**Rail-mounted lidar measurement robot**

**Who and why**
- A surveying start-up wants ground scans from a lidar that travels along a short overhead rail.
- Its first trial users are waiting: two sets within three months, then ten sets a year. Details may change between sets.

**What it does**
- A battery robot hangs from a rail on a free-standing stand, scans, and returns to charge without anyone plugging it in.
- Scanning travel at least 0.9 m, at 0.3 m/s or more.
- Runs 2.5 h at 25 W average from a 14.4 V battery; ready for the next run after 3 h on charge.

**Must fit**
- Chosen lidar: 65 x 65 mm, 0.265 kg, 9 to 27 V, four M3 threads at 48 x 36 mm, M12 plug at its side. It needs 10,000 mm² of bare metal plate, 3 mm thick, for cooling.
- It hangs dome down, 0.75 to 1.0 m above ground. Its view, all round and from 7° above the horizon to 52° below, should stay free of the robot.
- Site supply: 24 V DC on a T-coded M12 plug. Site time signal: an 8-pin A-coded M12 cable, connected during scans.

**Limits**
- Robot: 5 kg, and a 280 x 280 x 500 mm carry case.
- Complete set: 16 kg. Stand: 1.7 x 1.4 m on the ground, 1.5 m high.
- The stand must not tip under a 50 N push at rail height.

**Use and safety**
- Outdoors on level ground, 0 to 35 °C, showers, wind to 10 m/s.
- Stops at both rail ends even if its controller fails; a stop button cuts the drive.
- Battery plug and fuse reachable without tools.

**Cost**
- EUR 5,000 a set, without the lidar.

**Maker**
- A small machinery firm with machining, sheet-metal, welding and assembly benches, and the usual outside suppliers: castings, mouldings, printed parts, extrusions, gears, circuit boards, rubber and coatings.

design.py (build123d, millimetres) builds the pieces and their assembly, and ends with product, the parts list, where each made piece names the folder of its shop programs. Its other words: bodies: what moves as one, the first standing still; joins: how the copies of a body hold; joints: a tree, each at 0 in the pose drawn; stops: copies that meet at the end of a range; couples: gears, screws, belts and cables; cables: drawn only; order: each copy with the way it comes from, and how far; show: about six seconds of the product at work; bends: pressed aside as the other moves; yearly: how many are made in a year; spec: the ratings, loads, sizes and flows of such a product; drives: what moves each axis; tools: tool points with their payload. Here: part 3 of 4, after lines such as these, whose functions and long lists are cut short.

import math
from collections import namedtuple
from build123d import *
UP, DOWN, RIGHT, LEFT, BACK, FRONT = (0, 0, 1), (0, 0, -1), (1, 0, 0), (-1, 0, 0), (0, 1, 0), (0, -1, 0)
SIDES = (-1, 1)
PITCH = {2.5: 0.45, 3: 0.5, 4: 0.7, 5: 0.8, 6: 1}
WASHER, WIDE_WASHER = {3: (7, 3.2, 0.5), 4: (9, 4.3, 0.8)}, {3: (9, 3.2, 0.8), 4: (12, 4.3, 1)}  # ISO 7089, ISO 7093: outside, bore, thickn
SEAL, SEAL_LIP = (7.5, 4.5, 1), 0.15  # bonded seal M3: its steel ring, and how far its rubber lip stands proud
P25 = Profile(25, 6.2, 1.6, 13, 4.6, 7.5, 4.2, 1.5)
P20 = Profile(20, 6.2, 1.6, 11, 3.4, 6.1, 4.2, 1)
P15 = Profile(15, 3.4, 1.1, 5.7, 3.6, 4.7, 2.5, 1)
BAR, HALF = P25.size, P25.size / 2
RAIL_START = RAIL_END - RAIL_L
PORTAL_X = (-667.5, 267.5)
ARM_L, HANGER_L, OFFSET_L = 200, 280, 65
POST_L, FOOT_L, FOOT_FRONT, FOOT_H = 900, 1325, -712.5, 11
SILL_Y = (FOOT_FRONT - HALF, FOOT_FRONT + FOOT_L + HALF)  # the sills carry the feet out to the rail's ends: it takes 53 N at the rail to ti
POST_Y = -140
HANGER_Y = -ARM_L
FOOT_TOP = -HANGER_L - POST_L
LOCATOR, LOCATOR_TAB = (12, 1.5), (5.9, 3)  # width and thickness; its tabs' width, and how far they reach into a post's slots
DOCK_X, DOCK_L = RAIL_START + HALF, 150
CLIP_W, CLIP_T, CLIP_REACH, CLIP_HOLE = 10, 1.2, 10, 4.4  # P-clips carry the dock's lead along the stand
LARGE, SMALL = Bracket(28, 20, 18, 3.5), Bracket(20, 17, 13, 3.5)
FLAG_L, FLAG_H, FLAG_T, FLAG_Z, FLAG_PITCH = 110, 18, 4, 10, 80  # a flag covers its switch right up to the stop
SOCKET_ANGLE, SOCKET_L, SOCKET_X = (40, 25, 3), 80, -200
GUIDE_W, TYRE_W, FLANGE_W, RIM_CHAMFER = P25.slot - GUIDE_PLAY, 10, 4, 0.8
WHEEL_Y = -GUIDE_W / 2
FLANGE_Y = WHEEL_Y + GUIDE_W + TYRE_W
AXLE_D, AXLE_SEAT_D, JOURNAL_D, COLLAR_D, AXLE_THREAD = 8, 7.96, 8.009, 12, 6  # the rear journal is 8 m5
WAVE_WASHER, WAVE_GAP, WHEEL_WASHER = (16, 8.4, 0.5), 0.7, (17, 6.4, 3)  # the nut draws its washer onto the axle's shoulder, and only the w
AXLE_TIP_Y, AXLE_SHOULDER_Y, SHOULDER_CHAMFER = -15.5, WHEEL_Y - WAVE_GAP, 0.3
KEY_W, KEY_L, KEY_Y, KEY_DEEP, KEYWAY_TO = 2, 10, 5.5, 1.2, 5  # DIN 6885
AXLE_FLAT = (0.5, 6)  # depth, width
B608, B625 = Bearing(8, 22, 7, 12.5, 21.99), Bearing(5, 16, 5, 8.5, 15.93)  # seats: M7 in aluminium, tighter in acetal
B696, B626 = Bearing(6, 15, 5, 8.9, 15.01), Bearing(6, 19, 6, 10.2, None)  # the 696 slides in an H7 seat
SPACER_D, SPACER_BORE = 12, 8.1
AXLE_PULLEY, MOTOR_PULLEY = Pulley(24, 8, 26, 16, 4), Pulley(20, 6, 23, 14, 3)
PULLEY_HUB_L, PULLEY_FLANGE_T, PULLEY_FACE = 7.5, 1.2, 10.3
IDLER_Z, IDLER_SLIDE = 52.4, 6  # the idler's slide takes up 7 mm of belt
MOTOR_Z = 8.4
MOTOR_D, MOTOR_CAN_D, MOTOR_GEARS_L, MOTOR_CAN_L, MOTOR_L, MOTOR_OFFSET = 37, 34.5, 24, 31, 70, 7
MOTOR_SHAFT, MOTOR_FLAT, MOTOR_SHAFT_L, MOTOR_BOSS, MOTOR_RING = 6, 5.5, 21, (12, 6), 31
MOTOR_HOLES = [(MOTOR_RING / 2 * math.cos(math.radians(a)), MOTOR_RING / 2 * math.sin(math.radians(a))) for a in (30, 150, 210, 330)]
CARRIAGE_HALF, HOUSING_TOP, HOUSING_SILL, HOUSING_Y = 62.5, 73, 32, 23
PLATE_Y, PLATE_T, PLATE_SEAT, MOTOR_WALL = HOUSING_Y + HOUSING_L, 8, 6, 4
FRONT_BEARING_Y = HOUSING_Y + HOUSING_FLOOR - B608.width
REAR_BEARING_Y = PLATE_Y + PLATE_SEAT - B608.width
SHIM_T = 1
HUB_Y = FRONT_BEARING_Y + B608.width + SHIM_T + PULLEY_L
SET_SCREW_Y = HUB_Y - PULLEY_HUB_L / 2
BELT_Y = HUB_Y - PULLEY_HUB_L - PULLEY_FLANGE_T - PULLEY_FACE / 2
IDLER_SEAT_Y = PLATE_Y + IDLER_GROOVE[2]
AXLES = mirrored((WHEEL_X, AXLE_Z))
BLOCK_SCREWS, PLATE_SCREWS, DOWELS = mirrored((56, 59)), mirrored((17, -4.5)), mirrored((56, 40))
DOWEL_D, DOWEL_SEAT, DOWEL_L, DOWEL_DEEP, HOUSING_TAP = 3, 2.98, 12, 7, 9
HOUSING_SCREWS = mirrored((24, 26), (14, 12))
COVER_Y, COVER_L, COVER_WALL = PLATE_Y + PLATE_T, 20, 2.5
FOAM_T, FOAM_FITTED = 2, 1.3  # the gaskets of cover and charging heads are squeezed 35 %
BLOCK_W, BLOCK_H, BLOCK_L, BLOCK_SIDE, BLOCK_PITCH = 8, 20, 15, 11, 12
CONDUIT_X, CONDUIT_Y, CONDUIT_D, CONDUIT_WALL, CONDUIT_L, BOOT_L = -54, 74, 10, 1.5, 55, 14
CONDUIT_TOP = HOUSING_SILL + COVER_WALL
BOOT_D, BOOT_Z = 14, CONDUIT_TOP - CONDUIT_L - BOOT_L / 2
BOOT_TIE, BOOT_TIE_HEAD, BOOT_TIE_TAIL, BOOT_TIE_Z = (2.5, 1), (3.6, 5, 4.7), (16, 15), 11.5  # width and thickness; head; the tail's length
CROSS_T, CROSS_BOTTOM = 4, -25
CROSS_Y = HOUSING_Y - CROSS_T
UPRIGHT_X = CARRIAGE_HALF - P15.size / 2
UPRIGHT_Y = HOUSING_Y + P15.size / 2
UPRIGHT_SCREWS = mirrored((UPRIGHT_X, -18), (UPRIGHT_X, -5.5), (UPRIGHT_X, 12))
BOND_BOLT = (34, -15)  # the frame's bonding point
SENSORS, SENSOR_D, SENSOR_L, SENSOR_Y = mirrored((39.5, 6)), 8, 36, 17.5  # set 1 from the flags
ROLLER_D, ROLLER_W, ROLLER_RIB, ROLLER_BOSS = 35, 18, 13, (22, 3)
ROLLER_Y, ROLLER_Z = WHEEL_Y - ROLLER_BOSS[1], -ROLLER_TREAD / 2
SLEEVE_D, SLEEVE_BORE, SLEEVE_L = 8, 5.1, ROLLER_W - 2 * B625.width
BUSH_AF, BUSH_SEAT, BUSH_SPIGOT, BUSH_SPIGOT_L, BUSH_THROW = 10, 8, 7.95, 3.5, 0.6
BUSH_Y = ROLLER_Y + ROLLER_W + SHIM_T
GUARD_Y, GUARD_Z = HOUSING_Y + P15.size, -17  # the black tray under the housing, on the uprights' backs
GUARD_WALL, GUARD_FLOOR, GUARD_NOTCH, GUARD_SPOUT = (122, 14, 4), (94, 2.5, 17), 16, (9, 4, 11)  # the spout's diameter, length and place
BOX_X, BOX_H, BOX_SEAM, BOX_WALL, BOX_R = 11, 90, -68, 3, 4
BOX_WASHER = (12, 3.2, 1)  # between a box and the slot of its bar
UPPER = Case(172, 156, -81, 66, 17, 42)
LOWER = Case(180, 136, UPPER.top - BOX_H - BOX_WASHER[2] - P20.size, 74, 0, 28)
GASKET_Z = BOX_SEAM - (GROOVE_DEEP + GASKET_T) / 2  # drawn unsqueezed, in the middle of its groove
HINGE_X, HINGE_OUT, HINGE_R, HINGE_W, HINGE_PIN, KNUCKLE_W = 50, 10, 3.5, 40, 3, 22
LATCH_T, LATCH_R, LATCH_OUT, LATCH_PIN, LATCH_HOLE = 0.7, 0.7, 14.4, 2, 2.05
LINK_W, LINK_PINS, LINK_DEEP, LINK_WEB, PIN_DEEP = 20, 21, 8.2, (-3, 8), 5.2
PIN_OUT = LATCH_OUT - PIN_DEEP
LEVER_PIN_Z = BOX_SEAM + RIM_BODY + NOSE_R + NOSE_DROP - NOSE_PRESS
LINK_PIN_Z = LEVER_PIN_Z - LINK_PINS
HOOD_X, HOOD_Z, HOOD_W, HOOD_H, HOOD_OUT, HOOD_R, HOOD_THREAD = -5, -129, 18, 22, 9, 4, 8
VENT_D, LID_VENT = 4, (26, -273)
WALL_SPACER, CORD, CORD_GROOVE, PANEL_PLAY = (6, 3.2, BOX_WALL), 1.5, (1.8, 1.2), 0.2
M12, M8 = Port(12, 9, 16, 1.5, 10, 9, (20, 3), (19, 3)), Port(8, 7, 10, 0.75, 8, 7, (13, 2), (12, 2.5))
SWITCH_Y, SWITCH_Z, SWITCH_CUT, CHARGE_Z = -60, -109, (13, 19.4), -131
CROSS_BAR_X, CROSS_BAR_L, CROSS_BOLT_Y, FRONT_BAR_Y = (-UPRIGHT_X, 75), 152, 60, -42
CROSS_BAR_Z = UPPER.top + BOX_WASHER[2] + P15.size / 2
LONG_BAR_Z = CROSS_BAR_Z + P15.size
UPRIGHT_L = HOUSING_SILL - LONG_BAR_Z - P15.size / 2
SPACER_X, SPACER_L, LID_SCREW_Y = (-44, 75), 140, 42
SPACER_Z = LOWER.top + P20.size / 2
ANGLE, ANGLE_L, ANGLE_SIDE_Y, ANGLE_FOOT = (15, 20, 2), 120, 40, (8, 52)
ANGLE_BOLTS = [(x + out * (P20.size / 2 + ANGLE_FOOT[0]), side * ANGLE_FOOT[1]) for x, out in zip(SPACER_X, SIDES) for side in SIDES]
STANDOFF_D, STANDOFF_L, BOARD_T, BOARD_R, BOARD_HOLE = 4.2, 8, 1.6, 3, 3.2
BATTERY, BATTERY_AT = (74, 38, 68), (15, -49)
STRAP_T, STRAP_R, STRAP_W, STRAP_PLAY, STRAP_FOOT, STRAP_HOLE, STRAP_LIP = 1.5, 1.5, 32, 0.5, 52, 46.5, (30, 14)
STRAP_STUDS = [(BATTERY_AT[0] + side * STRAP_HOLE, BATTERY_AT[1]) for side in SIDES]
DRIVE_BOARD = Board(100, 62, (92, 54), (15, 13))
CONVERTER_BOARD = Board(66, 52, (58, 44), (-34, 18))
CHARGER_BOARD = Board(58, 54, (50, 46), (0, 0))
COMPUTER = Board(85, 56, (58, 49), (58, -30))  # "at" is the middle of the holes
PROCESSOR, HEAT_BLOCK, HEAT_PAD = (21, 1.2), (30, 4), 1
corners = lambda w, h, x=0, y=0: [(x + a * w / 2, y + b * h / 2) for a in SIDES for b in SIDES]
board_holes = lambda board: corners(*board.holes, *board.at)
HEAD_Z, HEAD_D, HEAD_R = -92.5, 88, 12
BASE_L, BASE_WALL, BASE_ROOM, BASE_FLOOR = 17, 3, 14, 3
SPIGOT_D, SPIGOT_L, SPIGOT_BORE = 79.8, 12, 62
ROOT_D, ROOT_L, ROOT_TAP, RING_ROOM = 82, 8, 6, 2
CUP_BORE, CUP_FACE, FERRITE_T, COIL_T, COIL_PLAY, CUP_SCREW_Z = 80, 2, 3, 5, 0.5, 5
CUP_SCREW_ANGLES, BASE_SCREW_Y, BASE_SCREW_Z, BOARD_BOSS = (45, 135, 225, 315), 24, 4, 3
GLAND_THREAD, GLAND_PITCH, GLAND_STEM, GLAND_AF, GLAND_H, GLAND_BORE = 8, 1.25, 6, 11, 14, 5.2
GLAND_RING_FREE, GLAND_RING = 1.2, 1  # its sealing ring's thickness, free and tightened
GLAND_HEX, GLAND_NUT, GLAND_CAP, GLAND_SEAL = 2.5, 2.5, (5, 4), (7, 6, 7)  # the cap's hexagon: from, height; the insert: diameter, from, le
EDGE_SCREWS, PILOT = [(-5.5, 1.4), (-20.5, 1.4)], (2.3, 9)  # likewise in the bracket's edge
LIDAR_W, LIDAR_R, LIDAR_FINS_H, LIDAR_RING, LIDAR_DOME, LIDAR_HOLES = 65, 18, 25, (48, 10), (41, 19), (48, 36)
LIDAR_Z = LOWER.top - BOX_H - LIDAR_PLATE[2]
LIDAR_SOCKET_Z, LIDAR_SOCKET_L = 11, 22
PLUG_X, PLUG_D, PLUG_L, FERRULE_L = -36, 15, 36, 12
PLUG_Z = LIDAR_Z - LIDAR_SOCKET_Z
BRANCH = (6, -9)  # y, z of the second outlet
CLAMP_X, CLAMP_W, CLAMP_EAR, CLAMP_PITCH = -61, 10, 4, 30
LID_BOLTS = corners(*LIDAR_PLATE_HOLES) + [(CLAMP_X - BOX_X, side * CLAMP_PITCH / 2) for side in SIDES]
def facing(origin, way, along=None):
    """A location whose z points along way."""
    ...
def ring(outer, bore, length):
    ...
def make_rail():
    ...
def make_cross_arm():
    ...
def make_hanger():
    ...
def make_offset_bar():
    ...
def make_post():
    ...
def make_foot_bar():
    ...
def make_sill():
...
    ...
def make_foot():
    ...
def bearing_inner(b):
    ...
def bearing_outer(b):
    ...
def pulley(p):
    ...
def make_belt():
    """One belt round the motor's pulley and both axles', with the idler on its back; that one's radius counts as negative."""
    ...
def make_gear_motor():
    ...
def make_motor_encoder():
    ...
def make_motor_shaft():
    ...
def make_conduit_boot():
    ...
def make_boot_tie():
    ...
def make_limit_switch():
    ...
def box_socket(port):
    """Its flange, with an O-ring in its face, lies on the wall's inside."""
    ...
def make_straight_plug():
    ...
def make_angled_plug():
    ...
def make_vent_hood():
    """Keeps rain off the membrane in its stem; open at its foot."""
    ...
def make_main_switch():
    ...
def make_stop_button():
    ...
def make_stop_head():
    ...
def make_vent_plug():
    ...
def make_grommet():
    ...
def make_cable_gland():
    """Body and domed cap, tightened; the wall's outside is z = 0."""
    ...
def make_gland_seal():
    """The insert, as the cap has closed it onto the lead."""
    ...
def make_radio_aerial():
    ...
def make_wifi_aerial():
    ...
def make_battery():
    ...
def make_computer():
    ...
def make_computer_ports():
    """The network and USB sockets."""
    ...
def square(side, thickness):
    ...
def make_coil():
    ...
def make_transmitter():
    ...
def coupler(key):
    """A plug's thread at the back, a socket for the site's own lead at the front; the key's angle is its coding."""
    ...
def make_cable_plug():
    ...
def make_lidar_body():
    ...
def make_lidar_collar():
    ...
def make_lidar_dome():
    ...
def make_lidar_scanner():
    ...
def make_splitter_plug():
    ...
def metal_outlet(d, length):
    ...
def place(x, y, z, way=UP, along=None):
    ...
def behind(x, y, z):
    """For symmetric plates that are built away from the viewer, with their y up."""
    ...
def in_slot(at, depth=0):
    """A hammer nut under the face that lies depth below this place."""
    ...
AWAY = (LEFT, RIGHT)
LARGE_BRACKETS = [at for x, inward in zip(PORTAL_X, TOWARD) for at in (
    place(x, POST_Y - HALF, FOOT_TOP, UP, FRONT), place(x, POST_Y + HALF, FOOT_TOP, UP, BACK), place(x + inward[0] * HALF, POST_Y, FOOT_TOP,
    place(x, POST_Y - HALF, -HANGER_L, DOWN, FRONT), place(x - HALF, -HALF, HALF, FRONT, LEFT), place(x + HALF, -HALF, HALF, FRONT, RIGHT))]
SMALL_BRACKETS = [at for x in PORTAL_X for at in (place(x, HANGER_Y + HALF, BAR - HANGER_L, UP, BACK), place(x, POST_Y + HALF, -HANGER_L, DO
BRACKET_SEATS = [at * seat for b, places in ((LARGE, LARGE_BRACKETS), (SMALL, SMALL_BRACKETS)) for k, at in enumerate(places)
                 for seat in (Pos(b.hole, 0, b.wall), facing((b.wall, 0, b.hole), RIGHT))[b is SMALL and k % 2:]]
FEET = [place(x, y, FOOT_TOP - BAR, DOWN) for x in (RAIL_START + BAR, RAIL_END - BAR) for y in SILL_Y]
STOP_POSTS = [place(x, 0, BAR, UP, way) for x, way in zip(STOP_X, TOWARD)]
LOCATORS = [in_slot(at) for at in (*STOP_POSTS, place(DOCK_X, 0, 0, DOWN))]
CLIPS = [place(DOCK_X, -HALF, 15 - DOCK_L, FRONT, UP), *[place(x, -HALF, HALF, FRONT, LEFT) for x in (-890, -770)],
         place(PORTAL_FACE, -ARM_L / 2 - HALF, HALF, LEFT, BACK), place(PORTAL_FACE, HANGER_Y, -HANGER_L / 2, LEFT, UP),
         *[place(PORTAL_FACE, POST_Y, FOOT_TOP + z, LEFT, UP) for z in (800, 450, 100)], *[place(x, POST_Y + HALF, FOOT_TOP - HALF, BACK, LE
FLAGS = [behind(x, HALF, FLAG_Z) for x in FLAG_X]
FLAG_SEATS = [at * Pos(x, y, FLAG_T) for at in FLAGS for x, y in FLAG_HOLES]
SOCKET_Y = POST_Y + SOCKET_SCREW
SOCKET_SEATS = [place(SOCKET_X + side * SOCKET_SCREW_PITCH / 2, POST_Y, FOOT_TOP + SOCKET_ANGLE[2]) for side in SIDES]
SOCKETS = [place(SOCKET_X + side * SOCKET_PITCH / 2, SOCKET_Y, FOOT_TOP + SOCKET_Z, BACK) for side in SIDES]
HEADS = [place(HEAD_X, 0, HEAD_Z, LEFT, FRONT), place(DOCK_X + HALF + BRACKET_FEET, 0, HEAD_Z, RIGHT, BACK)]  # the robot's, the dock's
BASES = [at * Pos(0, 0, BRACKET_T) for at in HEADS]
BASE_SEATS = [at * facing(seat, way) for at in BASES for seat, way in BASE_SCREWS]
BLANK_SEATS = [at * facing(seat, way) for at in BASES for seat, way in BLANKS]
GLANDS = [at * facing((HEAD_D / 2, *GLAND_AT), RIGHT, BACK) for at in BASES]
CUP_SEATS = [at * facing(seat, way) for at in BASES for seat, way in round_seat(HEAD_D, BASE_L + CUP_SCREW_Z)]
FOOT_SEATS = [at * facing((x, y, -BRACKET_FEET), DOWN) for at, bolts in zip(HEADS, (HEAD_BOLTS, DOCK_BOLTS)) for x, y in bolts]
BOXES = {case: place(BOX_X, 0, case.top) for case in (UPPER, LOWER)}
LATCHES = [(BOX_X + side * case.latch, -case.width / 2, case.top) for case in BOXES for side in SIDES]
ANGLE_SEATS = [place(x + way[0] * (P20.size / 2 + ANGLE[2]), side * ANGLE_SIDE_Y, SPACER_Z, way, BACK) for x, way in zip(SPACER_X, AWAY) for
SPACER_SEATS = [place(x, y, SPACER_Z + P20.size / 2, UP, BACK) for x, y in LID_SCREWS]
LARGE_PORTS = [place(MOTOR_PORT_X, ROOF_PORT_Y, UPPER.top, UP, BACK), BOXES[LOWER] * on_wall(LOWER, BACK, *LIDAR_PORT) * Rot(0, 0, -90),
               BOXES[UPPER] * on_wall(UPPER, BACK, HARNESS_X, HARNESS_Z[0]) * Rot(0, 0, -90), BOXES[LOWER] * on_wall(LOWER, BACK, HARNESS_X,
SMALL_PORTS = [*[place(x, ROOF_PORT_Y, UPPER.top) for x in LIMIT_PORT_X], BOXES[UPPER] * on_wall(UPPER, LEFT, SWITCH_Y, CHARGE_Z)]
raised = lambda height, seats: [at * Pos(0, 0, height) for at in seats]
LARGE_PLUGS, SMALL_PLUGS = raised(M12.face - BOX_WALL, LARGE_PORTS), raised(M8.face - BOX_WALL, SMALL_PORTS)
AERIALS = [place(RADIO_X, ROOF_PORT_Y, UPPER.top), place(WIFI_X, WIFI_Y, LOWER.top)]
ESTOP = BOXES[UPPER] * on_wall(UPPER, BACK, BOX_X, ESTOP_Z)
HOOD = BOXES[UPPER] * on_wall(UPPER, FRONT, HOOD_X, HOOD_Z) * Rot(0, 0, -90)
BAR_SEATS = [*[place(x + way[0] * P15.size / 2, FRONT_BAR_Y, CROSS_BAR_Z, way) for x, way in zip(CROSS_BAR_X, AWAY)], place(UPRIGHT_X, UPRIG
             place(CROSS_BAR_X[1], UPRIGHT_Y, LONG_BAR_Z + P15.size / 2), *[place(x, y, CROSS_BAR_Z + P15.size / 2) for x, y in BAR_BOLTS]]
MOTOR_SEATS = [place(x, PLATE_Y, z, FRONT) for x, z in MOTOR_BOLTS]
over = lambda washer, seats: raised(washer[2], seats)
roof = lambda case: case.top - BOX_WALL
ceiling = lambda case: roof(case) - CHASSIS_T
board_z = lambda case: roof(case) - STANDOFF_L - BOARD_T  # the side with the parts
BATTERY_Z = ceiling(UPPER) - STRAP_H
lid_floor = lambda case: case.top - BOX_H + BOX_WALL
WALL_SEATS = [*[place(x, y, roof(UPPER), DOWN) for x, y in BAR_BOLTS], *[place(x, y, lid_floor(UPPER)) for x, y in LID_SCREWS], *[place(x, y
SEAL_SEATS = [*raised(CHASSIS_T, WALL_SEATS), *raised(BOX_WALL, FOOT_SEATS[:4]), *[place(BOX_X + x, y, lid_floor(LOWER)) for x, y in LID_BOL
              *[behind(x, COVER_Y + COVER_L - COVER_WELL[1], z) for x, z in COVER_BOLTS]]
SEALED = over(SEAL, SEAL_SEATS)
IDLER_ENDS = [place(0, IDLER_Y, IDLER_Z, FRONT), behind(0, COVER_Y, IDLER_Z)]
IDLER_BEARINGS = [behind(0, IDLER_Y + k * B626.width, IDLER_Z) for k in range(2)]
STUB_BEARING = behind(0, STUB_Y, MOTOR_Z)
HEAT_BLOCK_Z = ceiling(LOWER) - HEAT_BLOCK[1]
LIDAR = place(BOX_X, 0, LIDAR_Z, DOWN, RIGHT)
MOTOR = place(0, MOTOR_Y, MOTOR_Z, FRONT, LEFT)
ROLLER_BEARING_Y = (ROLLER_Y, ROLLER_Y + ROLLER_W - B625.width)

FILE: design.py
if __name__ == "__main__":
    many = lambda piece, places: [at * piece for at in places]
    assembly = Compound(children=[
        place(RAIL_START, 0, HALF, RIGHT, UP) * make_rail(),  # Rail-1
        *many(make_cross_arm(), [place(x, -HALF, HALF, FRONT, UP) for x in PORTAL_X]),  # Cross arm
        *many(make_arm_cap(), [*[place(x, -HALF - ARM_L, HALF, FRONT) for x in PORTAL_X], *[place(x, HANGER_Y + HALF + OFFSET_L, HALF - HANGER_L, BACK) for x in PORTAL_X]]),  # Arm cap
        *many(make_hanger(), [place(x, HANGER_Y, 0, DOWN, FRONT) for x in PORTAL_X]),  # Hanger
        *many(make_offset_bar(), [place(x, HANGER_Y + HALF, HALF - HANGER_L, BACK, UP) for x in PORTAL_X]),  # Offset bar
        *many(make_post(), [place(x, POST_Y, -HANGER_L, DOWN) for x in PORTAL_X]),  # Post
        *many(make_foot_bar(), [place(x, FOOT_FRONT, FOOT_TOP - HALF, BACK, UP) for x in PORTAL_X]),  # Foot bar
        *many(make_sill(), [place(RAIL_START, y, FOOT_TOP - HALF, RIGHT, UP) for y in SILL_Y]),  # Sill
        place(PORTAL_X[0] + HALF, POST_Y, FOOT_TOP - HALF, RIGHT, UP) * make_tie_bar(),  # Tie bar-1
        *many(make_stop_post(), STOP_POSTS),  # Stop post
        place(DOCK_X, 0, 0, DOWN) * make_dock_hanger(),  # Dock hanger-1
        *many(corner_bracket(LARGE), LARGE_BRACKETS),  # Large bracket
        *many(corner_bracket(SMALL), SMALL_BRACKETS),  # Small bracket
        *many(cap_screw(5, 10), BRACKET_SEATS),  # Bracket screw
        *many(hammer_nut(5), [in_slot(at, LARGE.wall) for at in BRACKET_SEATS]),  # Bracket nut
        *many(cap_screw(5, 30), [place(x, HANGER_Y, BAR - P25.deep) for x in PORTAL_X]),  # Arm screw
        *many(cap_screw(5, 30), [place(x, HANGER_Y - HALF + P25.deep, HALF - HANGER_L, FRONT) for x in PORTAL_X]),  # Hanger screw
        *many(cap_screw(5, 30), [place(x, POST_Y, BAR - HANGER_L - P25.deep) for x in PORTAL_X]),  # Post screw
        *many(button_screw(5, 16), [place(x - way[0] * (HALF - P25.lip), POST_Y, FOOT_TOP - HALF, way) for x, way in zip(PORTAL_X, AWAY)]),  # Tie bar screw
        *many(button_screw(5, 16), [place(x, y - side * (HALF - P25.lip), FOOT_TOP - HALF, (0, side, 0)) for y, side in zip(SILL_Y, SIDES) for x in PORTAL_X]),  # Sill screw
        *many(make_locating_plate(), LOCATORS),  # Locating plate
        *many(button_screw(5, 16), [at * facing((0, 0, -LOCATOR[1]), DOWN) for at in LOCATORS]),  # Rail screw
        *many(make_foot(), FEET),  # Foot
        *many(hammer_nut(5), [in_slot(at) for at in FEET]),  # Foot nut
        *many(make_limit_flag(), FLAGS),  # Limit flag
        *many(sunk_screw(4, 10), FLAG_SEATS),  # Flag screw
        *many(hammer_nut(4), [in_slot(at, FLAG_T) for at in FLAG_SEATS]),  # Flag nut
        place(SOCKET_X, SOCKET_Y, FOOT_TOP, LEFT, FRONT) * make_socket_plate(),  # Socket plate-1
        *many(cap_screw(5, 8), SOCKET_SEATS),  # Socket plate screw
        *many(hammer_nut(5), [in_slot(at, SOCKET_ANGLE[2]) for at in SOCKET_SEATS]),  # Socket plate nut
        SOCKETS[0] * coupler(0),  # Power socket-1
        SOCKETS[1] * coupler(135),  # Panel socket-1
        *many(nut(M12.shell, *M12.nut), [*map(inside, SOCKETS), *LARGE_PORTS]),  # Panel socket nut
        SOCKETS[0] * Pos(0, 0, 3) * make_cable_plug(),  # Power plug-1
        SOCKETS[1] * Pos(0, 0, 3) * make_cable_plug(),  # Cable plug-1
        *many(cap_screw(3, 25), raised(BAR - P25.deep, FOOT_SEATS[4:])),  # Dock screw
        *many(make_lead_clip(), CLIPS),  # Lead clip
        *many(button_screw(4, 8), raised(2 * CLIP_T, CLIPS)),  # Clip screw
        *many(hammer_nut(4), [in_slot(at) for at in CLIPS]),  # Clip nut

        behind(0, HOUSING_Y, 0) * make_drive_housing(),  # Drive housing-1
        behind(0, PLATE_Y, 0) * make_bearing_plate(),  # Bearing plate-1
        *many(pin(DOWEL_D, DOWEL_L), [behind(x, PLATE_Y - DOWEL_DEEP, z) for x, z in DOWELS]),  # Dowel
        *many(sunk_screw(3, 16), [behind(x, COVER_Y, z) for x, z in PLATE_SCREWS]),  # Bearing plate screw
        *many(make_cover_block(), [behind(x, COVER_Y, z) for x, z in BLOCK_SCREWS]),  # Cover block
        *many(button_screw(3, 30), [behind(x, COVER_Y + BLOCK_L, z) for x, z in BLOCK_SCREWS]),  # Block screw
        behind(0, COVER_Y, 0) * make_motor_cover(),  # Motor cover-1
        behind(0, COVER_Y, 0) * make_cover_gasket(),  # Cover gasket-1
        *many(button_screw(3, 25), SEALED[22:]),  # Cover bolt
        *many(button_screw(3, 8), [place(way[0] * CARRIAGE_HALF, COVER_Y + BLOCK_SIDE, BLOCK_SCREWS[0][1] + k * BLOCK_PITCH / 2, way) for way in AWAY for k in SIDES]),  # Cover screw
        place(CONDUIT_X, CONDUIT_Y, CONDUIT_TOP, DOWN) * make_conduit(),  # Conduit-1
        place(CONDUIT_X, CONDUIT_Y, BOOT_Z) * make_conduit_boot(),  # Conduit boot-1
        place(CONDUIT_X, CONDUIT_Y, BOOT_Z + BOOT_TIE_Z, UP, FRONT) * make_boot_tie(),  # Boot tie-1
        MOTOR * make_gear_motor(),  # Gear motor-1
        MOTOR * make_motor_encoder(),  # Motor encoder-1
        MOTOR * make_motor_shaft(),  # Motor shaft-1
        *many(ring(*WASHER[3]), MOTOR_SEATS),  # Motor washer
        *many(cap_screw(3, 8), over(WASHER[3], MOTOR_SEATS)),  # Motor bolt
        place(0, HUB_Y, MOTOR_Z, FRONT, DOWN) * pulley(MOTOR_PULLEY),  # Motor pulley-1

        *many(set_screw(3, 4), [place(0, SET_SCREW_Y, MOTOR_Z - MOTOR_FLAT + MOTOR_SHAFT / 2 - 4, DOWN), place(MOTOR_SHAFT / 2 + 4, SET_SCREW_Y, MOTOR_Z, RIGHT)]),  # Motor set screw
        STUB_BEARING * make_pulley_pin(),  # Pulley pin-1
        STUB_BEARING * bearing_inner(B696),  # Pulley bearing inner-1
        STUB_BEARING * bearing_outer(B696),  # Pulley bearing outer-1
        behind(0, BELT_Y, 0) * make_belt(),  # Belt-1
        place(0, IDLER_SEAT_Y, IDLER_Z, FRONT, UP) * make_idler_post(),  # Idler post-1
        *many(bearing_inner(B626), IDLER_BEARINGS),  # Idler bearing inner
        *many(bearing_outer(B626), IDLER_BEARINGS),  # Idler bearing outer
        IDLER_ENDS[0] * ring(*WIDE_WASHER[3]),  # Idler washer-1
        *many(button_screw(3, 6), over(WIDE_WASHER[3], IDLER_ENDS[:1])),  # Idler screw
        IDLER_ENDS[1] * ring(*WIDE_WASHER[4]),  # Tension washer-1
        *many(cap_screw(4, 12), over(WIDE_WASHER[4], IDLER_ENDS[1:])),  # Tension screw
        *many(make_axle(), [place(x, 0, z, BACK, UP) for x, z in AXLES]),  # Axle
        *many(pulley(AXLE_PULLEY), [place(x, HUB_Y, z, FRONT, UP) for x, z in AXLES]),  # Axle pulley
        *many(set_screw(4, 4), [at for x, z in AXLES for at in (place(x, SET_SCREW_Y, z + AXLE_D / 2 - AXLE_FLAT[0] + 4), place(x - AXLE_D / 2 - 4, SET_SCREW_Y, z, LEFT))]),  # Axle set screw
        *many(ring(SPACER_D, SPACER_BORE, SHIM_T), [behind(x, FRONT_BEARING_Y + B608.width, z) for x, z in AXLES]),  # Axle shim
        *many(bearing_inner(B608), [behind(x, y, z) for y in (FRONT_BEARING_Y, REAR_BEARING_Y) for x, z in AXLES]),  # Axle bearing inner
        *many(bearing_outer(B608), [behind(x, y, z) for y in (FRONT_BEARING_Y, REAR_BEARING_Y) for x, z in AXLES]),  # Axle bearing outer
        *many(make_wheel_spacer(), [behind(x, FLANGE_Y + FLANGE_W, z) for x, z in AXLES]),  # Wheel spacer
        *many(make_wheel_flange(), [behind(x, FLANGE_Y, z) for x, z in AXLES]),  # Wheel flange
        *many(make_key(), [place(x, KEY_Y, z + AXLE_D / 2 - KEY_DEEP, UP, BACK) for x, z in AXLES]),  # Key
        *many(make_wheel(), [place(x, WHEEL_Y, z, BACK, UP) for x, z in AXLES]),  # Wheel
        *many(make_tyre(), [behind(x, WHEEL_Y + GUIDE_W, z) for x, z in AXLES]),  # Tyre
        *many(ring(*WAVE_WASHER), [place(x, WHEEL_Y - (WAVE_GAP - WAVE_WASHER[2]) / 2, z, FRONT) for x, z in AXLES]),  # Wave washer
        *many(ring(*WHEEL_WASHER), [place(x, AXLE_SHOULDER_Y, z, FRONT) for x, z in AXLES]),  # Wheel washer
        *many(locknut(6), [place(x, AXLE_SHOULDER_Y - WHEEL_WASHER[2], z, FRONT) for x, z in AXLES]),  # Wheel nut
        place(0, HOUSING_Y, 0, FRONT, RIGHT) * make_crosspiece(),  # Crosspiece-1
        *many(sunk_screw(4, 12), [place(x, CROSS_Y, z, FRONT) for x, z in HOUSING_SCREWS]),  # Housing screw
        place(BOND_BOLT[0], CROSS_Y, BOND_BOLT[1], FRONT) * hexagon_bolt(5, 8),  # Bonding bolt-1
        *many(make_upright(), [place(side * UPRIGHT_X, UPRIGHT_Y, HOUSING_SILL - UPRIGHT_L) for side in SIDES]),  # Upright
        *many(button_screw(3, 8), [place(x, CROSS_Y, z, FRONT) for x, z in UPRIGHT_SCREWS]),  # Upright screw
        *many(nut(3, 5.5, 2.4), [place(x, HOUSING_Y + P15.lip, z, BACK, UP) for x, z in UPRIGHT_SCREWS]),  # Upright nut
        behind(0, GUARD_Y, GUARD_Z) * make_lower_guard(),  # Lower guard-1
        *many(button_screw(3, 8), [behind(side * UPRIGHT_X, GUARD_Y + GUARD_WALL[2], GUARD_Z) for side in SIDES]),  # Guard screw
        *many(nut(3, 5.5, 2.4), [place(side * UPRIGHT_X, GUARD_Y - P15.lip, GUARD_Z, FRONT, UP) for side in SIDES]),  # Guard nut
        *many(make_limit_switch(), [behind(x, SENSOR_Y, z) for x, z in SENSORS]),  # Limit switch
        *many(nut(8, 13, 4), [place(x, HOUSING_Y, z, BACK, UP) for x, z in SENSORS]),  # Limit switch nut
        behind(BUSH_THROW, ROLLER_Y, ROLLER_Z) * make_roller(),  # Roller-1
        *many(bearing_inner(B625), [behind(BUSH_THROW, y, ROLLER_Z) for y in ROLLER_BEARING_Y]),  # Roller bearing inner
        *many(bearing_outer(B625), [behind(BUSH_THROW, y, ROLLER_Z) for y in ROLLER_BEARING_Y]),  # Roller bearing outer
        behind(BUSH_THROW, ROLLER_Y + B625.width, ROLLER_Z) * make_roller_sleeve(),  # Roller sleeve-1
        behind(BUSH_THROW, ROLLER_Y + ROLLER_W, ROLLER_Z) * ring(SLEEVE_D, SLEEVE_BORE, SHIM_T),  # Roller shim-1
        place(0, BUSH_Y, ROLLER_Z, BACK, RIGHT) * make_eccentric_bush(),  # Eccentric bush-1
        place(BUSH_THROW, ROLLER_Y, ROLLER_Z, FRONT) * cap_screw(5, 40),  # Roller bolt-1
        behind(BUSH_THROW, HOUSING_Y, ROLLER_Z) * ring(11, 5.3, 2),  # Roller washer-1
        behind(BUSH_THROW, HOUSING_Y + 2, ROLLER_Z) * locknut(5),  # Roller nut-1
        place(-CARRIAGE_HALF, UPRIGHT_Y, LONG_BAR_Z, RIGHT, UP) * make_long_bar(),  # Long bar-1
        *many(make_cross_bar(), [place(x, -CROSS_BAR_L / 2, CROSS_BAR_Z, BACK, UP) for x in CROSS_BAR_X]),  # Cross bar
        place(CROSS_BAR_X[0] + P15.size / 2, FRONT_BAR_Y, CROSS_BAR_Z, RIGHT, UP) * make_front_bar(),  # Front bar-1
        *many(ring(*WIDE_WASHER[3]), BAR_SEATS),  # Bar washer
        *many(button_screw(3, 25), over(WIDE_WASHER[3], BAR_SEATS[:3])),  # Bar screw
        *many(cap_screw(3, 35), [place(x, UPRIGHT_Y, CROSS_BAR_Z - P15.size / 2 + P15.deep, DOWN) for x in CROSS_BAR_X]),  # Long bar bolt
        *many(button_screw(3, 30), SEALED[:4]),  # Cross bar bolt
        *many(locknut(3), over(WIDE_WASHER[3], BAR_SEATS[3:])),  # Bar nut
        *many(ring(*WALL_SPACER), raised(-BOX_WALL, WALL_SEATS)),  # Wall spacer
        *many(o_ring(WALL_SPACER[0]), raised(-CORD_GROOVE[1] / 2, WALL_SEATS)),  # Small O-ring
        *many(ring(*BOX_WASHER), raised(-BOX_WALL - BOX_WASHER[2], WALL_SEATS[:8])),  # Box washer
        *many(ring(*SEAL), SEAL_SEATS),  # Seal ring
        *many(make_seal_lip(), SEAL_SEATS),  # Seal lip

        BOXES[UPPER] * make_upper_box(),  # Upper box-1
        BOXES[UPPER] * make_upper_lid(),  # Upper lid-1
        BOXES[UPPER] * Pos(0, 0, GASKET_Z) * make_upper_gasket(),  # Upper gasket-1
        BOXES[LOWER] * make_lower_box(),  # Lower box-1
        BOXES[LOWER] * make_lower_lid(),  # Lower lid-1
        BOXES[LOWER] * Pos(0, 0, GASKET_Z) * make_lower_gasket(),  # Lower gasket-1
        *many(pin(HINGE_PIN, HINGE_W), [at * facing((side * HINGE_X - HINGE_W / 2, case.width / 2 + HINGE_OUT, BOX_SEAM), RIGHT) for case, at in BOXES.items() for side in SIDES]),  # Hinge pin
        *many(make_latch_link(), [behind(x, y - LATCH_OUT, z + LINK_PIN_Z) for x, y, z in LATCHES]),  # Latch link
        *many(make_latch_lever(), [behind(x, y - LATCH_OUT, z + LEVER_PIN_Z) for x, y, z in LATCHES]),  # Latch lever
        *many(make_latch_rivet(), [place(x + LINK_W / 2, y - PIN_OUT, z + LINK_PIN_Z, RIGHT) for x, y, z in LATCHES]),  # Link rivet
        *many(make_latch_rivet(), [place(x + LINK_W / 2, y - PIN_OUT, z + LEVER_PIN_Z, RIGHT) for x, y, z in LATCHES]),  # Lever rivet
        BOXES[LOWER] * on_wall(LOWER, LEFT, *LID_VENT) * make_vent_plug(),  # Vent plug-1
        HOOD * make_vent_hood(),  # Vent hood-1
        inside(HOOD) * nut(HOOD_THREAD, 13, 4),  # Vent hood nut-1
        *many(box_socket(M12), raised(-BOX_WALL, LARGE_PORTS[:2])),  # Unit socket
        *many(box_socket(M12), raised(-BOX_WALL, LARGE_PORTS[2:])),  # Harness socket
        *many(box_socket(M8), raised(-BOX_WALL, SMALL_PORTS[:2])),  # Limit socket
        *many(box_socket(M8), raised(-BOX_WALL, SMALL_PORTS[2:])),  # Charge socket
        *many(nut(M8.shell, *M8.nut), SMALL_PORTS),  # Small socket nut
        *many(make_angled_plug(), LARGE_PLUGS[:2]),  # Unit plug
        *many(make_angled_plug(), LARGE_PLUGS[2:]),  # Harness plug
        *many(make_straight_plug(), SMALL_PLUGS[:2]),  # Limit plug
        *many(make_straight_plug(), SMALL_PLUGS[2:]),  # Charge plug
        AERIALS[0] * make_radio_aerial(),  # Radio aerial-1
        AERIALS[1] * make_wifi_aerial(),  # Wifi aerial-1
        *many(nut(6, 10, 3), [inside(at) for at in AERIALS]),  # Aerial nut
        BOXES[UPPER] * on_wall(UPPER, LEFT, SWITCH_Y, SWITCH_Z) * make_main_switch(),  # Main switch-1
        ESTOP * make_stop_button(),  # Stop button-1
        ESTOP * make_stop_head(),  # Stop button head-1
        inside(ESTOP) * ring(20, 16, 4),  # Stop button nut-1
        place(BOX_X, 0, ceiling(UPPER)) * make_upper_chassis(),  # Upper chassis-1
        *many(pin(4, 10), [place(x, y, roof(UPPER), DOWN) for x, y in STRAP_STUDS]),  # Press stud
        place(*BATTERY_AT, BATTERY_Z) * make_battery(),  # Battery-1
        place(*BATTERY_AT, ceiling(UPPER), DOWN) * make_battery_pad(),  # Battery pad-1
        place(*BATTERY_AT, BATTERY_Z) * make_battery_strap(),  # Battery strap-1
        *many(locknut(4), [place(x, y, ceiling(UPPER) - STRAP_T, DOWN) for x, y in STRAP_STUDS]),  # Strap nut
        *many(ring(STANDOFF_D, 3, STANDOFF_L), [place(x, y, roof(case), DOWN) for case, board in ((UPPER, DRIVE_BOARD), (LOWER, CONVERTER_BOARD)) for x, y in board_holes(board)]),  # Board standoff
        place(*DRIVE_BOARD.at, board_z(UPPER) + BOARD_T, DOWN) * make_drive_board(),  # Drive board-1
        place(*CONVERTER_BOARD.at, board_z(LOWER) + BOARD_T, DOWN) * make_converter_board(),  # Converter board-1
        *many(button_screw(3, 6), [place(x, y, board_z(case), DOWN) for case, board in ((UPPER, DRIVE_BOARD), (LOWER, CONVERTER_BOARD)) for x, y in board_holes(board)]),  # Board screw
        *many(make_spacer_bar(), [place(x, -SPACER_L / 2, SPACER_Z, BACK, UP) for x in SPACER_X]),  # Spacer bar
        *many(make_lid_plate(), [place(x, 0, lid_floor(UPPER)) for x in SPACER_X]),  # Lid plate
        *many(button_screw(3, 12), SEALED[4:8]),  # Lid screw
        *many(hammer_nut(3), [in_slot(at) for at in SPACER_SEATS]),  # Lid nut
        *many(make_spacer_angle(), [place(x + way[0] * P20.size / 2, 0, LOWER.top, (0, -way[0], 0), way) for x, way in zip(SPACER_X, AWAY)]),  # Spacer angle
        *many(ring(*WASHER[4]), ANGLE_SEATS),  # Angle washer
        *many(button_screw(4, 8), over(WASHER[4], ANGLE_SEATS)),  # Angle screw
        *many(hammer_nut(4), [in_slot(at, ANGLE[2]) for at in ANGLE_SEATS]),  # Angle nut
        *many(button_screw(3, 16), SEALED[8:12]),  # Lower box bolt
        *many(locknut(3), [place(x, y, LOWER.top + ANGLE[2], UP, BACK) for x, y in ANGLE_BOLTS]),  # Lower box nut
        place(BOX_X, 0, ceiling(LOWER)) * make_lower_chassis(),  # Lower chassis-1
        *many(ring(STANDOFF_D, 2.5, STANDOFF_L), [place(x, y, roof(LOWER), DOWN) for x, y in board_holes(COMPUTER)]),  # Computer standoff
        place(*COMPUTER.at, board_z(LOWER) + BOARD_T, DOWN, LEFT) * make_computer(),  # Computer-1
        place(*COMPUTER.at, board_z(LOWER) + BOARD_T, DOWN, LEFT) * make_computer_ports(),  # Computer ports-1
        place(*COMPUTER.at, board_z(LOWER) + BOARD_T) * square(*PROCESSOR),  # Processor-1
        place(*COMPUTER.at, HEAT_BLOCK_Z, DOWN) * square(PROCESSOR[0], HEAT_PAD),  # Heat pad-1
        behind(*COMPUTER.at, HEAT_BLOCK_Z + HEAT_BLOCK[1] / 2) * make_heat_block(),  # Heat block-1
        *many(cap_screw(2.5, 6), [place(x, y, board_z(LOWER), DOWN) for x, y in board_holes(COMPUTER)]),  # Computer screw

        *many(make_head_bracket(), HEADS),  # Head bracket
        *many(insert(3, 5), [*raised(-BASE_WALL - 0.2, BASE_SEATS), *FOOT_SEATS]),  # Head insert
        *many(make_head_gasket(), raised(-FOAM_FITTED, BASES)),  # Head gasket
        *many(make_head_base(), BASES),  # Head base
        *many(button_screw(3, 8), BASE_SEATS),  # Base screw
        *many(cap_screw(2.5, 4), BLANK_SEATS),  # Blanking screw
        *many(tapping_screw(2.9, 8), [at * facing((HEAD_D / 2, y, z), RIGHT) for at in HEADS for y, z in EDGE_SCREWS]),  # Edge screw
        *many(make_cable_gland(), GLANDS),  # Cable gland
        *many(make_gland_seal(), raised(GLAND_SEAL[1], GLANDS)),  # Gland seal
        *many(ring(GLAND_AF, GLAND_THREAD, GLAND_RING_FREE), raised((GLAND_RING - GLAND_RING_FREE) / 2, GLANDS)),  # Gland ring
        *many(nut(GLAND_THREAD, GLAND_AF, GLAND_NUT), raised(-BASE_WALL - GLAND_NUT, GLANDS)),  # Gland nut
        *many(make_grommet(), raised(BASE_L + SPIGOT_L, BASES)),  # Grommet
        *many(ring(76, 12, FERRITE_T), [at * Pos(0, 0, BASE_L + SPIGOT_L) for at in BASES]),  # Ferrite
        *many(make_coil(), [at * Pos(0, 0, BASE_L + SPIGOT_L + FERRITE_T) for at in BASES]),  # Coil
        *many(o_ring(79.5), raised(BASE_L + ROOT_L + RING_ROOM / 2, BASES)),  # Large O-ring
        *many(make_head_cup(), [at * Pos(0, 0, BASE_L) for at in BASES]),  # Head cup
        *many(button_screw(3, 8), CUP_SEATS),  # Cup screw
        BASES[0] * Pos(0, 0, BOARD_BOSS) * make_charger_board(),  # Charger board-1
        BASES[1] * Pos(0, 0, BOARD_BOSS) * make_transmitter(),  # Transmitter-1
        *many(tapping_screw(2.9, 8), [at * Pos(x, y, BOARD_BOSS + BOARD_T) for at in BASES for x, y in board_holes(CHARGER_BOARD)]),  # Charger screw
        *many(button_screw(3, 10), SEALED[12:16]),  # Head bolt

        place(BOX_X, 0, LIDAR_Z) * make_lidar_plate(),  # Lidar plate-1
        *many(button_screw(3, 12), SEALED[16:20]),  # Lidar plate screw
        *many(sunk_screw(3, 8), [place(x, y, LOWER.top - BOX_H) for x, y in corners(*LIDAR_HOLES, BOX_X)]),  # Lidar screw
        LIDAR * make_lidar_body(),  # Lidar body-1
        LIDAR * Pos(0, 0, LIDAR_FINS_H) * make_lidar_collar(),  # Lidar collar-1
        LIDAR * Pos(0, 0, LIDAR_FINS_H + LIDAR_RING[1]) * make_lidar_dome(),  # Lidar dome-1
        LIDAR * Pos(0, 0, LIDAR_FINS_H + 0.5) * make_lidar_scanner(),  # Lidar scanner-1
        place(PLUG_X, 0, PLUG_Z, LEFT, UP) * make_splitter_plug(),  # Splitter plug-1
        place(PLUG_X - PLUG_L, 0, PLUG_Z, LEFT) * metal_outlet(9.5, FERRULE_L),  # Tether outlet-1
        place(PLUG_X - PLUG_L, BRANCH[0], PLUG_Z + BRANCH[1], LEFT) * metal_outlet(8, FERRULE_L + 2),  # Link outlet-1
        place(CLAMP_X, 0, LIDAR_Z, DOWN, RIGHT) * make_plug_clamp(),  # Plug clamp-1
        *many(button_screw(3, 16), SEALED[20:22]),  # Clamp screw
        *many(locknut(3), [place(BOX_X + x, y, LIDAR_Z - CLAMP_EAR * (k >= 4), DOWN) for k, (x, y) in enumerate(LID_BOLTS)]),  # Lidar plate nut
    ])


# ---------------------------------------------------------------- the product

def copies(text):
    """'Axle-1, Foot-2..4' as a list of names."""
    names = []
    for item in text.split(", "):
        piece, numbers = item.rsplit("-", 1)
        first, _, last = numbers.partition("..")
        names += [f"{piece}-{k}" for k in range(int(first), int(last or first) + 1)]
    return names


def made(material, finish, *names, **more):
    return {name: {"folder": name.lower().replace(" ", "_"), "material": material, "finish": finish, **more} for name in names}


def standard(size, *names, finish="stainless steel"):
    return {name: {"bought": size, "finish": finish} for name in names}


def bought(size, material, finish, grams, *names, threads=(), **more):
    return {name: {"bought": size, "material": material, "finish": finish, "grams": grams, **({"threads": list(threads)} if threads else {}), **more} for name in names}


def thread(male, d, pitch, start, end):
    """Ends given as numbers lie on the piece's z axis."""
    start, end = [at if isinstance(at, tuple) else (0, 0, at) for at in (start, end)]
    return {"male": male, "d": d, "pitch": pitch, "from": start, "to": end}


MALE, FEMALE = True, False
SILVER, BLACK_METAL, BLACK, GREY = "anodised aluminium", "black anodised", "black plastic", "#c9cbc8 plastic"
MOTOR_UNIT = "gear motor 37 x 70, 12 V 10 W, 50:1, 200 rpm, 0.5 N m, with magnetic encoder"
LIDAR_UNIT = "dome lidar 65 x 65 with brushless mirror motor, 360 x 59 degrees, 9 to 27 V 6.5 W, Ethernet, IP67"
STOP_UNIT = "sealed emergency stop button for a 16 mm hole, 30 mm head, twist release, 1 NC, 5 A"
BOX_UNITS = [f"hinged box {case.length} x {case.width} x {BOX_H}, moulded ASA, IP65, with gasket and two stainless spring latches, drilled to order" for case in (UPPER, LOWER)]
LATCH_UNIT = "stainless toggle latch 20 x 40 with a spring nose, supplied on the hinged box"
SEAL_UNIT = "bonded seal M3, 7.5 x 1, stainless steel with an NBR lip"
GLAND_UNIT = "cable gland M8 x 1.25, cable 3 to 5 mm, black nylon, IP68, with sealing ring and locknut"
PLUG_UNIT = "moulded M12 splitter plug, 12 pins, IP67"
COMPUTER_UNIT = "single-board computer 85 x 56, 5 V 8 W, Ethernet and wireless, processor on its back, -20 to 85 C"
pulley_thread = lambda p: [thread(FEMALE, p.screw, PITCH[p.screw], *[(x * d / 2, y * d / 2, PULLEY_HUB_L / 2) for d in (p.bore, p.hub)]) for x, y, _ in (RIGHT, BACK)]
socket_threads = lambda port: [thread(MALE, port.shell, port.pitch, 0, port.face), thread(FEMALE, port.thread, 1, port.face, port.face - port.deep)]
plug_thread = lambda port: [thread(MALE, port.thread, 1, 0, 1 - port.deep)]
COUPLER_THREADS = [thread(MALE, M12.shell, M12.pitch, 0, -M12.face - 2), thread(MALE, M12.thread, 1, 3, 13)]

PIECES = {
    **made("aluminium 6063-T6", SILVER, "Rail", "Cross arm", "Hanger", "Offset bar", "Post", "Foot bar", "Sill", "Tie bar", "Stop post", "Dock hanger", "Socket plate",
           "Upright", "Long bar", "Cross bar", "Front bar", "Spacer bar", "Spacer angle", "Conduit"),
    **made("aluminium 6061-T6", BLACK_METAL, "Drive housing", "Bearing plate", "Head base"),
    **made("aluminium 6061-T6", "aluminium", "Cover block", "Heat block"),
    **made("aluminium 6061-T6", "aluminium", "Crosspiece", threads=[thread(FEMALE, SENSOR_D, 1, (x, y, 0), (x, y, CROSS_T)) for x, y in SENSORS]),
    **made("aluminium 5052-H32", "aluminium", "Upper chassis", "Lower chassis", "Battery strap", "Lid plate", "Lidar plate"),
    **made("mild steel S235", "zinc steel", "Limit flag"),
    **made("stainless steel 303", "stainless steel", "Axle", "Wheel spacer", "Roller sleeve", "Eccentric bush", "Idler post", "Pulley pin"),
    **made("acetal (POM)", BLACK, "Wheel", "Wheel flange", "Head cup"),
    **made("acetal (POM)", "#e4e2da plastic", "Roller"),
    **made("TPU", "black rubber", "Tyre"),
    **made("PA12", BLACK, "Motor cover", "Lower guard", "Head bracket", "Plug clamp"),
    **made("foam", "black foam", "Cover gasket", "Head gasket", "Battery pad"),  # closed-cell EPDM, self-adhesive
    **made("FR4", "green", "Drive board", "Converter board", "Charger board"),

    # Screws in metal without a locknut get thread lock, which also seals them; the bearing plate goes on with flange sealant
    **standard("ISO4762 M2.5x4", "Blanking screw"),
    **standard("ISO4762 M2.5x6", "Computer screw"),
    **standard("ISO4762 M3x8", "Motor bolt"),
    **standard("ISO4762 M3x25", "Dock screw"),
    **standard("ISO4762 M3x35", "Long bar bolt"),
    **standard("ISO4762 M4x12", "Tension screw"),
    **standard("ISO4762 M5x8", "Socket plate screw"),
    **standard("ISO4762 M5x10", "Bracket screw"),
    **standard("ISO4762 M5x30", "Hanger screw", "Post screw", "Arm screw", finish="blackened steel"),
    **standard("ISO4762 M5x40", "Roller bolt"),
    **standard("ISO4017 M5x8", "Bonding bolt"),
    **standard("ISO7380 M3x6", "Board screw", "Idler screw"),
    **standard("ISO7380 M3x8", "Cover screw", "Upright screw", "Guard screw", "Base screw", "Cup screw"),
    **standard("ISO7380 M3x10", "Head bolt"),
    **standard("ISO7380 M3x12", "Lid screw", "Lidar plate screw"),
    **standard("ISO7380 M3x16", "Lower box bolt", "Clamp screw"),
    **standard("ISO7380 M3x25", "Bar screw", "Cover bolt"),
    **standard("ISO7380 M3x30", "Block screw", "Cross bar bolt"),
    **standard("ISO7380 M4x8", "Angle screw", "Clip screw"),
    **standard("ISO7380 M5x16", "Rail screw", "Tie bar screw", "Sill screw"),
    **standard("ISO10642 M3x8", "Lidar screw"),
    **standard("ISO10642 M3x16", "Bearing plate screw"),
    **standard("ISO10642 M4x10", "Flag screw"),
    **standard("ISO10642 M4x12", "Housing screw"),
    **standard("ISO4026 M3x4", "Motor set screw"),
    **standard("ISO4026 M4x4", "Axle set screw"),
    **standard("TAPPING 2.9x8", "Charger screw", "Edge screw"),
    **standard("ISO4032 M3", "Upright nut", "Guard nut"),
    **standard("ISO4035 M6x0.75", "Aerial nut"),
    **standard("ISO4035 M8x1", "Limit switch nut", "Vent hood nut"),
    **standard("ISO10511 M3", "Bar nut", "Lower box nut", "Lidar plate nut"),
    **standard("ISO10511 M4", "Strap nut"),
    **standard("ISO7040 M5", "Roller nut"),
    **standard("ISO7040 M6", "Wheel nut"),
    **standard("ISO7089 M3", "Motor washer"),
    **standard("ISO7089 M4", "Angle washer"),
    **standard("DIN137 M8", "Wave washer"),
    **standard("ORING 6x1.5", "Small O-ring", finish="black rubber"),
    **standard("ORING 79.5x1.5", "Large O-ring", finish="black rubber"),
    **standard("ISO2338 3x12", "Dowel"),
    **standard("RIVET 2x20", "Link rivet", "Lever rivet"),
    **standard("STUD M4x10", "Press stud"),
    **standard("STANDOFF M3x8", "Board standoff"),
    **standard("STANDOFF M2.5x8", "Computer standoff"),
    **standard("INSERT M3x5", "Head insert", finish="brass"),
    # All bearings are stainless, with a rubber seal on each side (2RS)
    **standard("BEARING 608", "Axle bearing inner", "Axle bearing outer"),
    **standard("BEARING 625", "Roller bearing inner"),
    **standard("BEARING 625", "Roller bearing outer", finish="dark grey"),
    **standard("BEARING 626", "Idler bearing inner", "Idler bearing outer"),
    **standard("BEARING 696", "Pulley bearing inner", "Pulley bearing outer"),

    **bought("hammer nut for profile 20, slot 6, M5, steel", "mild steel", "zinc steel", 1, "Bracket nut", "Foot nut", "Socket plate nut", threads=[thread(FEMALE, 5, PITCH[5], 1.3, -3.1)]),
    **bought("hammer nut for profile 20, slot 6, M4, steel", "mild steel", "zinc steel", 1, "Flag nut", "Angle nut", "Clip nut", threads=[thread(FEMALE, 4, PITCH[4], 1.3, -3.1)]),
    **bought("hammer nut for profile 20, slot 6, M3, steel", "mild steel", "zinc steel", 1, "Lid nut", threads=[thread(FEMALE, 3, PITCH[3], 1.3, -3.1)]),
    **bought("die-cast corner bracket 28 x 28 x 20 for slot 6", "aluminium A380", "#3c3e42 paint", 11, "Large bracket"),
    **bought("die-cast corner bracket 20 x 20 x 17 for slot 6", "aluminium A380", "#8a8c90 paint", 6, "Small bracket"),
    **bought("anti-twist connecting plate for profile 25, slot 6, M5, steel", "mild steel", "zinc steel", 3.8, "Locating plate"),
    **bought("nylon P-clip 4 mm, 10 wide, M4, black", "PA6", BLACK, 0.55, "Lead clip", flexible=True),
    **bought("cable tie 2.5 x 100, black nylon, 80 N", "PA6", BLACK, 0.3, "Boot tie", flexible=True),
    **bought("end cap for profile 25", "PA6", "#6c6e74 plastic", 2, "Arm cap"),
    **bought("rubber foot 25 x 11 with M5 x 6 stud", "rubber", "black rubber", 8, "Foot", threads=[thread(MALE, 5, PITCH[5], 0, -6)]),
    **bought("large washer ISO7093 M3, 9 x 0.8, stainless steel", "stainless steel 304", "stainless steel", 0.35, "Bar washer", "Idler washer"),
    **bought("large washer ISO7093 M4, 12 x 1, stainless steel", "stainless steel 304", "stainless steel", 0.8, "Tension washer"),
    **bought("mudguard washer M3, 12 x 1, stainless steel", "stainless steel 304", "stainless steel", 0.8, "Box washer"),
    **bought("aluminium round spacer M3 x 3, plain, outside 6", "aluminium", "aluminium", 0.16, "Wall spacer"),
    **bought(SEAL_UNIT, "stainless steel 304", "stainless steel", 0.22, "Seal ring"),

    **bought(SEAL_UNIT, "rubber NBR", "black rubber", 0.02, "Seal lip"),
    **bought("parallel key DIN6885 A 2 x 2 x 10, steel C45", "steel C45", "steel", 0.3, "Key"),
    **bought("shim ring 8 x 12 x 1, stainless steel", "stainless steel 304", "stainless steel", 0.5, "Axle shim"),
    **bought("shim ring 5 x 8 x 1, stainless steel", "stainless steel 304", "stainless steel", 0.2, "Roller shim"),
    **bought("thick washer M5, 11 x 2, stainless steel", "stainless steel 304", "stainless steel", 1.2, "Roller washer"),
    **bought("thick washer DIN7349 M6, 17 x 3, stainless steel", "stainless steel 304", "stainless steel", 4.6, "Wheel washer"),
    # The boxes come with their latches on; the lids are unpinned for fitting out, so that their parts are listed one by one
    **bought(BOX_UNITS[0], "ASA", GREY, 245, "Upper box"),
    **bought(BOX_UNITS[0], "ASA", GREY, 150, "Upper lid"),
    **bought(BOX_UNITS[0], "foam", "black foam", 2, "Upper gasket"),
    **bought(BOX_UNITS[1], "ASA", GREY, 235, "Lower box"),
    **bought(BOX_UNITS[1], "ASA", GREY, 140, "Lower lid"),
    **bought(BOX_UNITS[1], "foam", "black foam", 2, "Lower gasket"),
    **bought(LATCH_UNIT, "stainless steel 304", "stainless steel", 3, "Latch link"),
    **bought(LATCH_UNIT, "stainless spring steel 301", "stainless steel", 3.7, "Latch lever", flexible=True),
    **bought("grooved pin 3 x 40, stainless steel, ISO 8740", "stainless steel 304", "stainless steel", 2.2, "Hinge pin"),
    **bought("timing pulley HTD 3M, 24 teeth, 9 mm belt, bore 8", "aluminium", "aluminium", 14.3, "Axle pulley", threads=pulley_thread(AXLE_PULLEY)),
    **bought("timing pulley HTD 3M, 20 teeth, 9 mm belt, bore 6 H7", "aluminium", "aluminium", 10.6, "Motor pulley", threads=pulley_thread(MOTOR_PULLEY)),
    **bought("timing belt round-tooth 3 mm, 9 wide, endless, 264 long, 88 teeth", "rubber", "black rubber", 5, "Belt", flexible=True),
    **bought(MOTOR_UNIT, "steel", "steel", 185, "Gear motor", threads=[thread(FEMALE, 3, PITCH[3], (x, y - MOTOR_OFFSET, 0), (x, y - MOTOR_OFFSET, -4.5)) for x, y in MOTOR_HOLES]),
    **bought(MOTOR_UNIT, "ABS", BLACK, 13, "Motor encoder"),
    **bought(MOTOR_UNIT, "steel", "steel", 7, "Motor shaft"),
    **bought("conduit end boot 10 mm, for a 5 mm cable", "rubber", "black rubber", 1.5, "Conduit boot"),
    **bought("inductive proximity switch M8 x 1, 10 to 30 V, PNP, normally closed, 2 mm, IP67, on a 0.3 m lead", "stainless steel 304", "stainless steel", 10, "Limit switch", threads=[thread(MALE, SENSOR_D, 1, 0, SENSOR_L - 4)]),
    **bought("M12 rear-mount socket with O-ring and pigtail, A-coded, 8 pins, 2 A, IP67", "brass", "nickel", 19, "Unit socket", threads=socket_threads(M12)),
    **bought("M12 rear-mount socket with O-ring and pigtail, A-coded, 4 pins, 4 A, IP67", "brass", "nickel", 19, "Harness socket", threads=socket_threads(M12)),
    **bought("M8 rear-mount socket with O-ring and pigtail, 3 pins, 3 A, IP67", "brass", "nickel", 6, "Limit socket", threads=socket_threads(M8)),
    **bought("M8 rear-mount socket with O-ring and pigtail, 4 pins, 3 A, IP67", "brass", "nickel", 6, "Charge socket", threads=socket_threads(M8)),
    **bought("moulded M12 angled plug, A-coded, 8 pins, IP67", "TPU", BLACK, 13, "Unit plug", threads=plug_thread(M12)),
    **bought("moulded M12 angled plug, A-coded, 4 pins, IP67", "TPU", BLACK, 13, "Harness plug", threads=plug_thread(M12)),
    **bought("moulded M8 plug, 3 pins, IP67", "TPU", BLACK, 4, "Limit plug", threads=plug_thread(M8)),
    **bought("moulded M8 plug, 4 pins, IP67", "TPU", BLACK, 4, "Charge plug", threads=plug_thread(M8)),
    **bought("locknut M10 x 0.75, 12 across flats, brass", "brass", "nickel", 1, "Small socket nut", threads=[thread(FEMALE, M8.shell, M8.pitch, 0, M8.nut[1])]),
    **bought(GLAND_UNIT, "PA6", BLACK, 1.1, "Cable gland", threads=[thread(MALE, GLAND_THREAD, GLAND_PITCH, GLAND_RING, -GLAND_STEM)]),
    **bought(GLAND_UNIT, "rubber EPDM", "black rubber", 0.2, "Gland seal"),
    **bought(GLAND_UNIT, "rubber EPDM", "black rubber", 0.06, "Gland ring"),
    **bought(GLAND_UNIT, "PA6", BLACK, 0.15, "Gland nut", threads=[thread(FEMALE, GLAND_THREAD, GLAND_PITCH, 0, GLAND_NUT)]),
    **bought("rubber grommet for a 6 mm hole, 6 x 4, 3 mm panel", "rubber", "black rubber", 0.3, "Grommet", flexible=True),
    **bought("snap-in membrane vent plug for a 4 mm hole, IP67", "TPE", "#8b8f94 plastic", 0.2, "Vent plug"),
    **bought("hooded membrane vent M8 x 1 with its gasket, IP65", "ASA", GREY, 3, "Vent hood", threads=[thread(MALE, HOOD_THREAD, 1, 0, -HOOD_THREAD)]),
    **bought("sealed rocker switch 21 x 15 with its gasket, cut-out 19.2 x 13, 3 mm panel, 1-pole, 10 A, IP65", "PA6", BLACK, 4, "Main switch"),
    **bought(STOP_UNIT, "PA6", "yellow plastic", 11, "Stop button", threads=[thread(MALE, 16, 1, 0, -10)]),
    **bought(STOP_UNIT, "PA6", "red plastic", 7, "Stop button head"),
    **bought("fixing ring M16 x 1, 20 x 4", "PA6", BLACK, 1, "Stop button nut", threads=[thread(FEMALE, 16, 1, 0, 4)]),
    **bought("whip aerial 2.4 GHz, 66 long, bulkhead M6 x 0.75 with its O-ring", "TPE", BLACK, 6, "Radio aerial", threads=[thread(MALE, 6, 0.75, 0, -8)]),
    **bought("angled aerial 2.4 and 5 GHz, 32 long, bulkhead M6 x 0.75 with its O-ring", "TPE", "white plastic", 5, "Wifi aerial", threads=[thread(MALE, 6, 0.75, 0, -8)]),
    **bought("lithium-ion pack 4S2P 18650, 14.4 V 5.2 Ah, with protection board and 10k thermistor", "lithium cells", "blue plastic", 390, "Battery"),
    **bought(COMPUTER_UNIT, "FR4", "green", 24, "Computer"),
    **bought(COMPUTER_UNIT, "aluminium", "aluminium", 20, "Computer ports"),
    **bought(COMPUTER_UNIT, "copper", "nickel", 3, "Processor"),
    **bought("thermal pad 21 x 21 x 1, silicone, 6 W/mK", "silicone", "#7f8fa6 plastic", 1.2, "Heat pad"),
    **bought("wireless power transmitter module 58 x 54, 24 V 45 W, conformal-coated", "FR4", "green", 24, "Transmitter"),
    **bought("wireless power coil 72 x 5, litz wire, 40 W", "copper", "copper", 45, "Coil"),
    **bought("ferrite disc 76 x 12 x 3", "ferrite", "dark grey", 65, "Ferrite"),
    # The stand's two inlets are coded differently, so that the 24 V can't reach the tether
    **bought("M12 bulkhead coupler, T-coded, 4 pins, 12 A, IP67 on both sides", "brass", "nickel", 24, "Power socket", threads=COUPLER_THREADS),
    **bought("M12 bulkhead coupler, A-coded, 8 pins, IP67 on both sides", "brass", "nickel", 24, "Panel socket", threads=COUPLER_THREADS),
    **bought("locknut M16 x 1.5, 19 across flats, brass", "brass", "nickel", 2.8, "Panel socket nut", threads=[thread(FEMALE, M12.shell, M12.pitch, 0, M12.nut[1])]),
    **bought("moulded M12 cable plug, T-coded, 4 pins, IP67", "TPU", BLACK, 14, "Power plug", threads=[thread(FEMALE, 12, 1, 0, 10)]),
    **bought("moulded M12 cable plug, A-coded, 8 pins, IP67", "TPU", BLACK, 14, "Cable plug", threads=[thread(FEMALE, 12, 1, 0, 10)]),
    **bought(LIDAR_UNIT, "aluminium A380", "#55585e paint", 205, "Lidar body", threads=[
        *[thread(FEMALE, 3, PITCH[3], (x, y, 0), (x, y, 6)) for x, y in corners(*LIDAR_HOLES)],
        thread(MALE, 12, 1, (-LIDAR_W / 2 - LIDAR_SOCKET_L + 10, 0, LIDAR_SOCKET_Z), (-LIDAR_W / 2 - LIDAR_SOCKET_L, 0, LIDAR_SOCKET_Z))]),
    **bought(LIDAR_UNIT, "aluminium A380", "#8d9096 paint", 20, "Lidar collar"),
    **bought(LIDAR_UNIT, "PC", "#0b1030 plastic", 10, "Lidar dome"),
    **bought(LIDAR_UNIT, "aluminium", "chrome", 30, "Lidar scanner"),
    **bought(PLUG_UNIT, "TPU", BLACK, 14, "Splitter plug", threads=[thread(FEMALE, 12, 1, 0, 8)]),
    **bought(PLUG_UNIT, "brass", "nickel", 3, "Tether outlet", "Link outlet"),
}


def join(kind, pieces, seats):
    """Each of the pieces with its seat, or all of them with one."""
    pieces, seats = copies(pieces), copies(seats)
    return [[piece, seats[k * len(seats) // len(pieces)], kind] for k, piece in enumerate(pieces)]
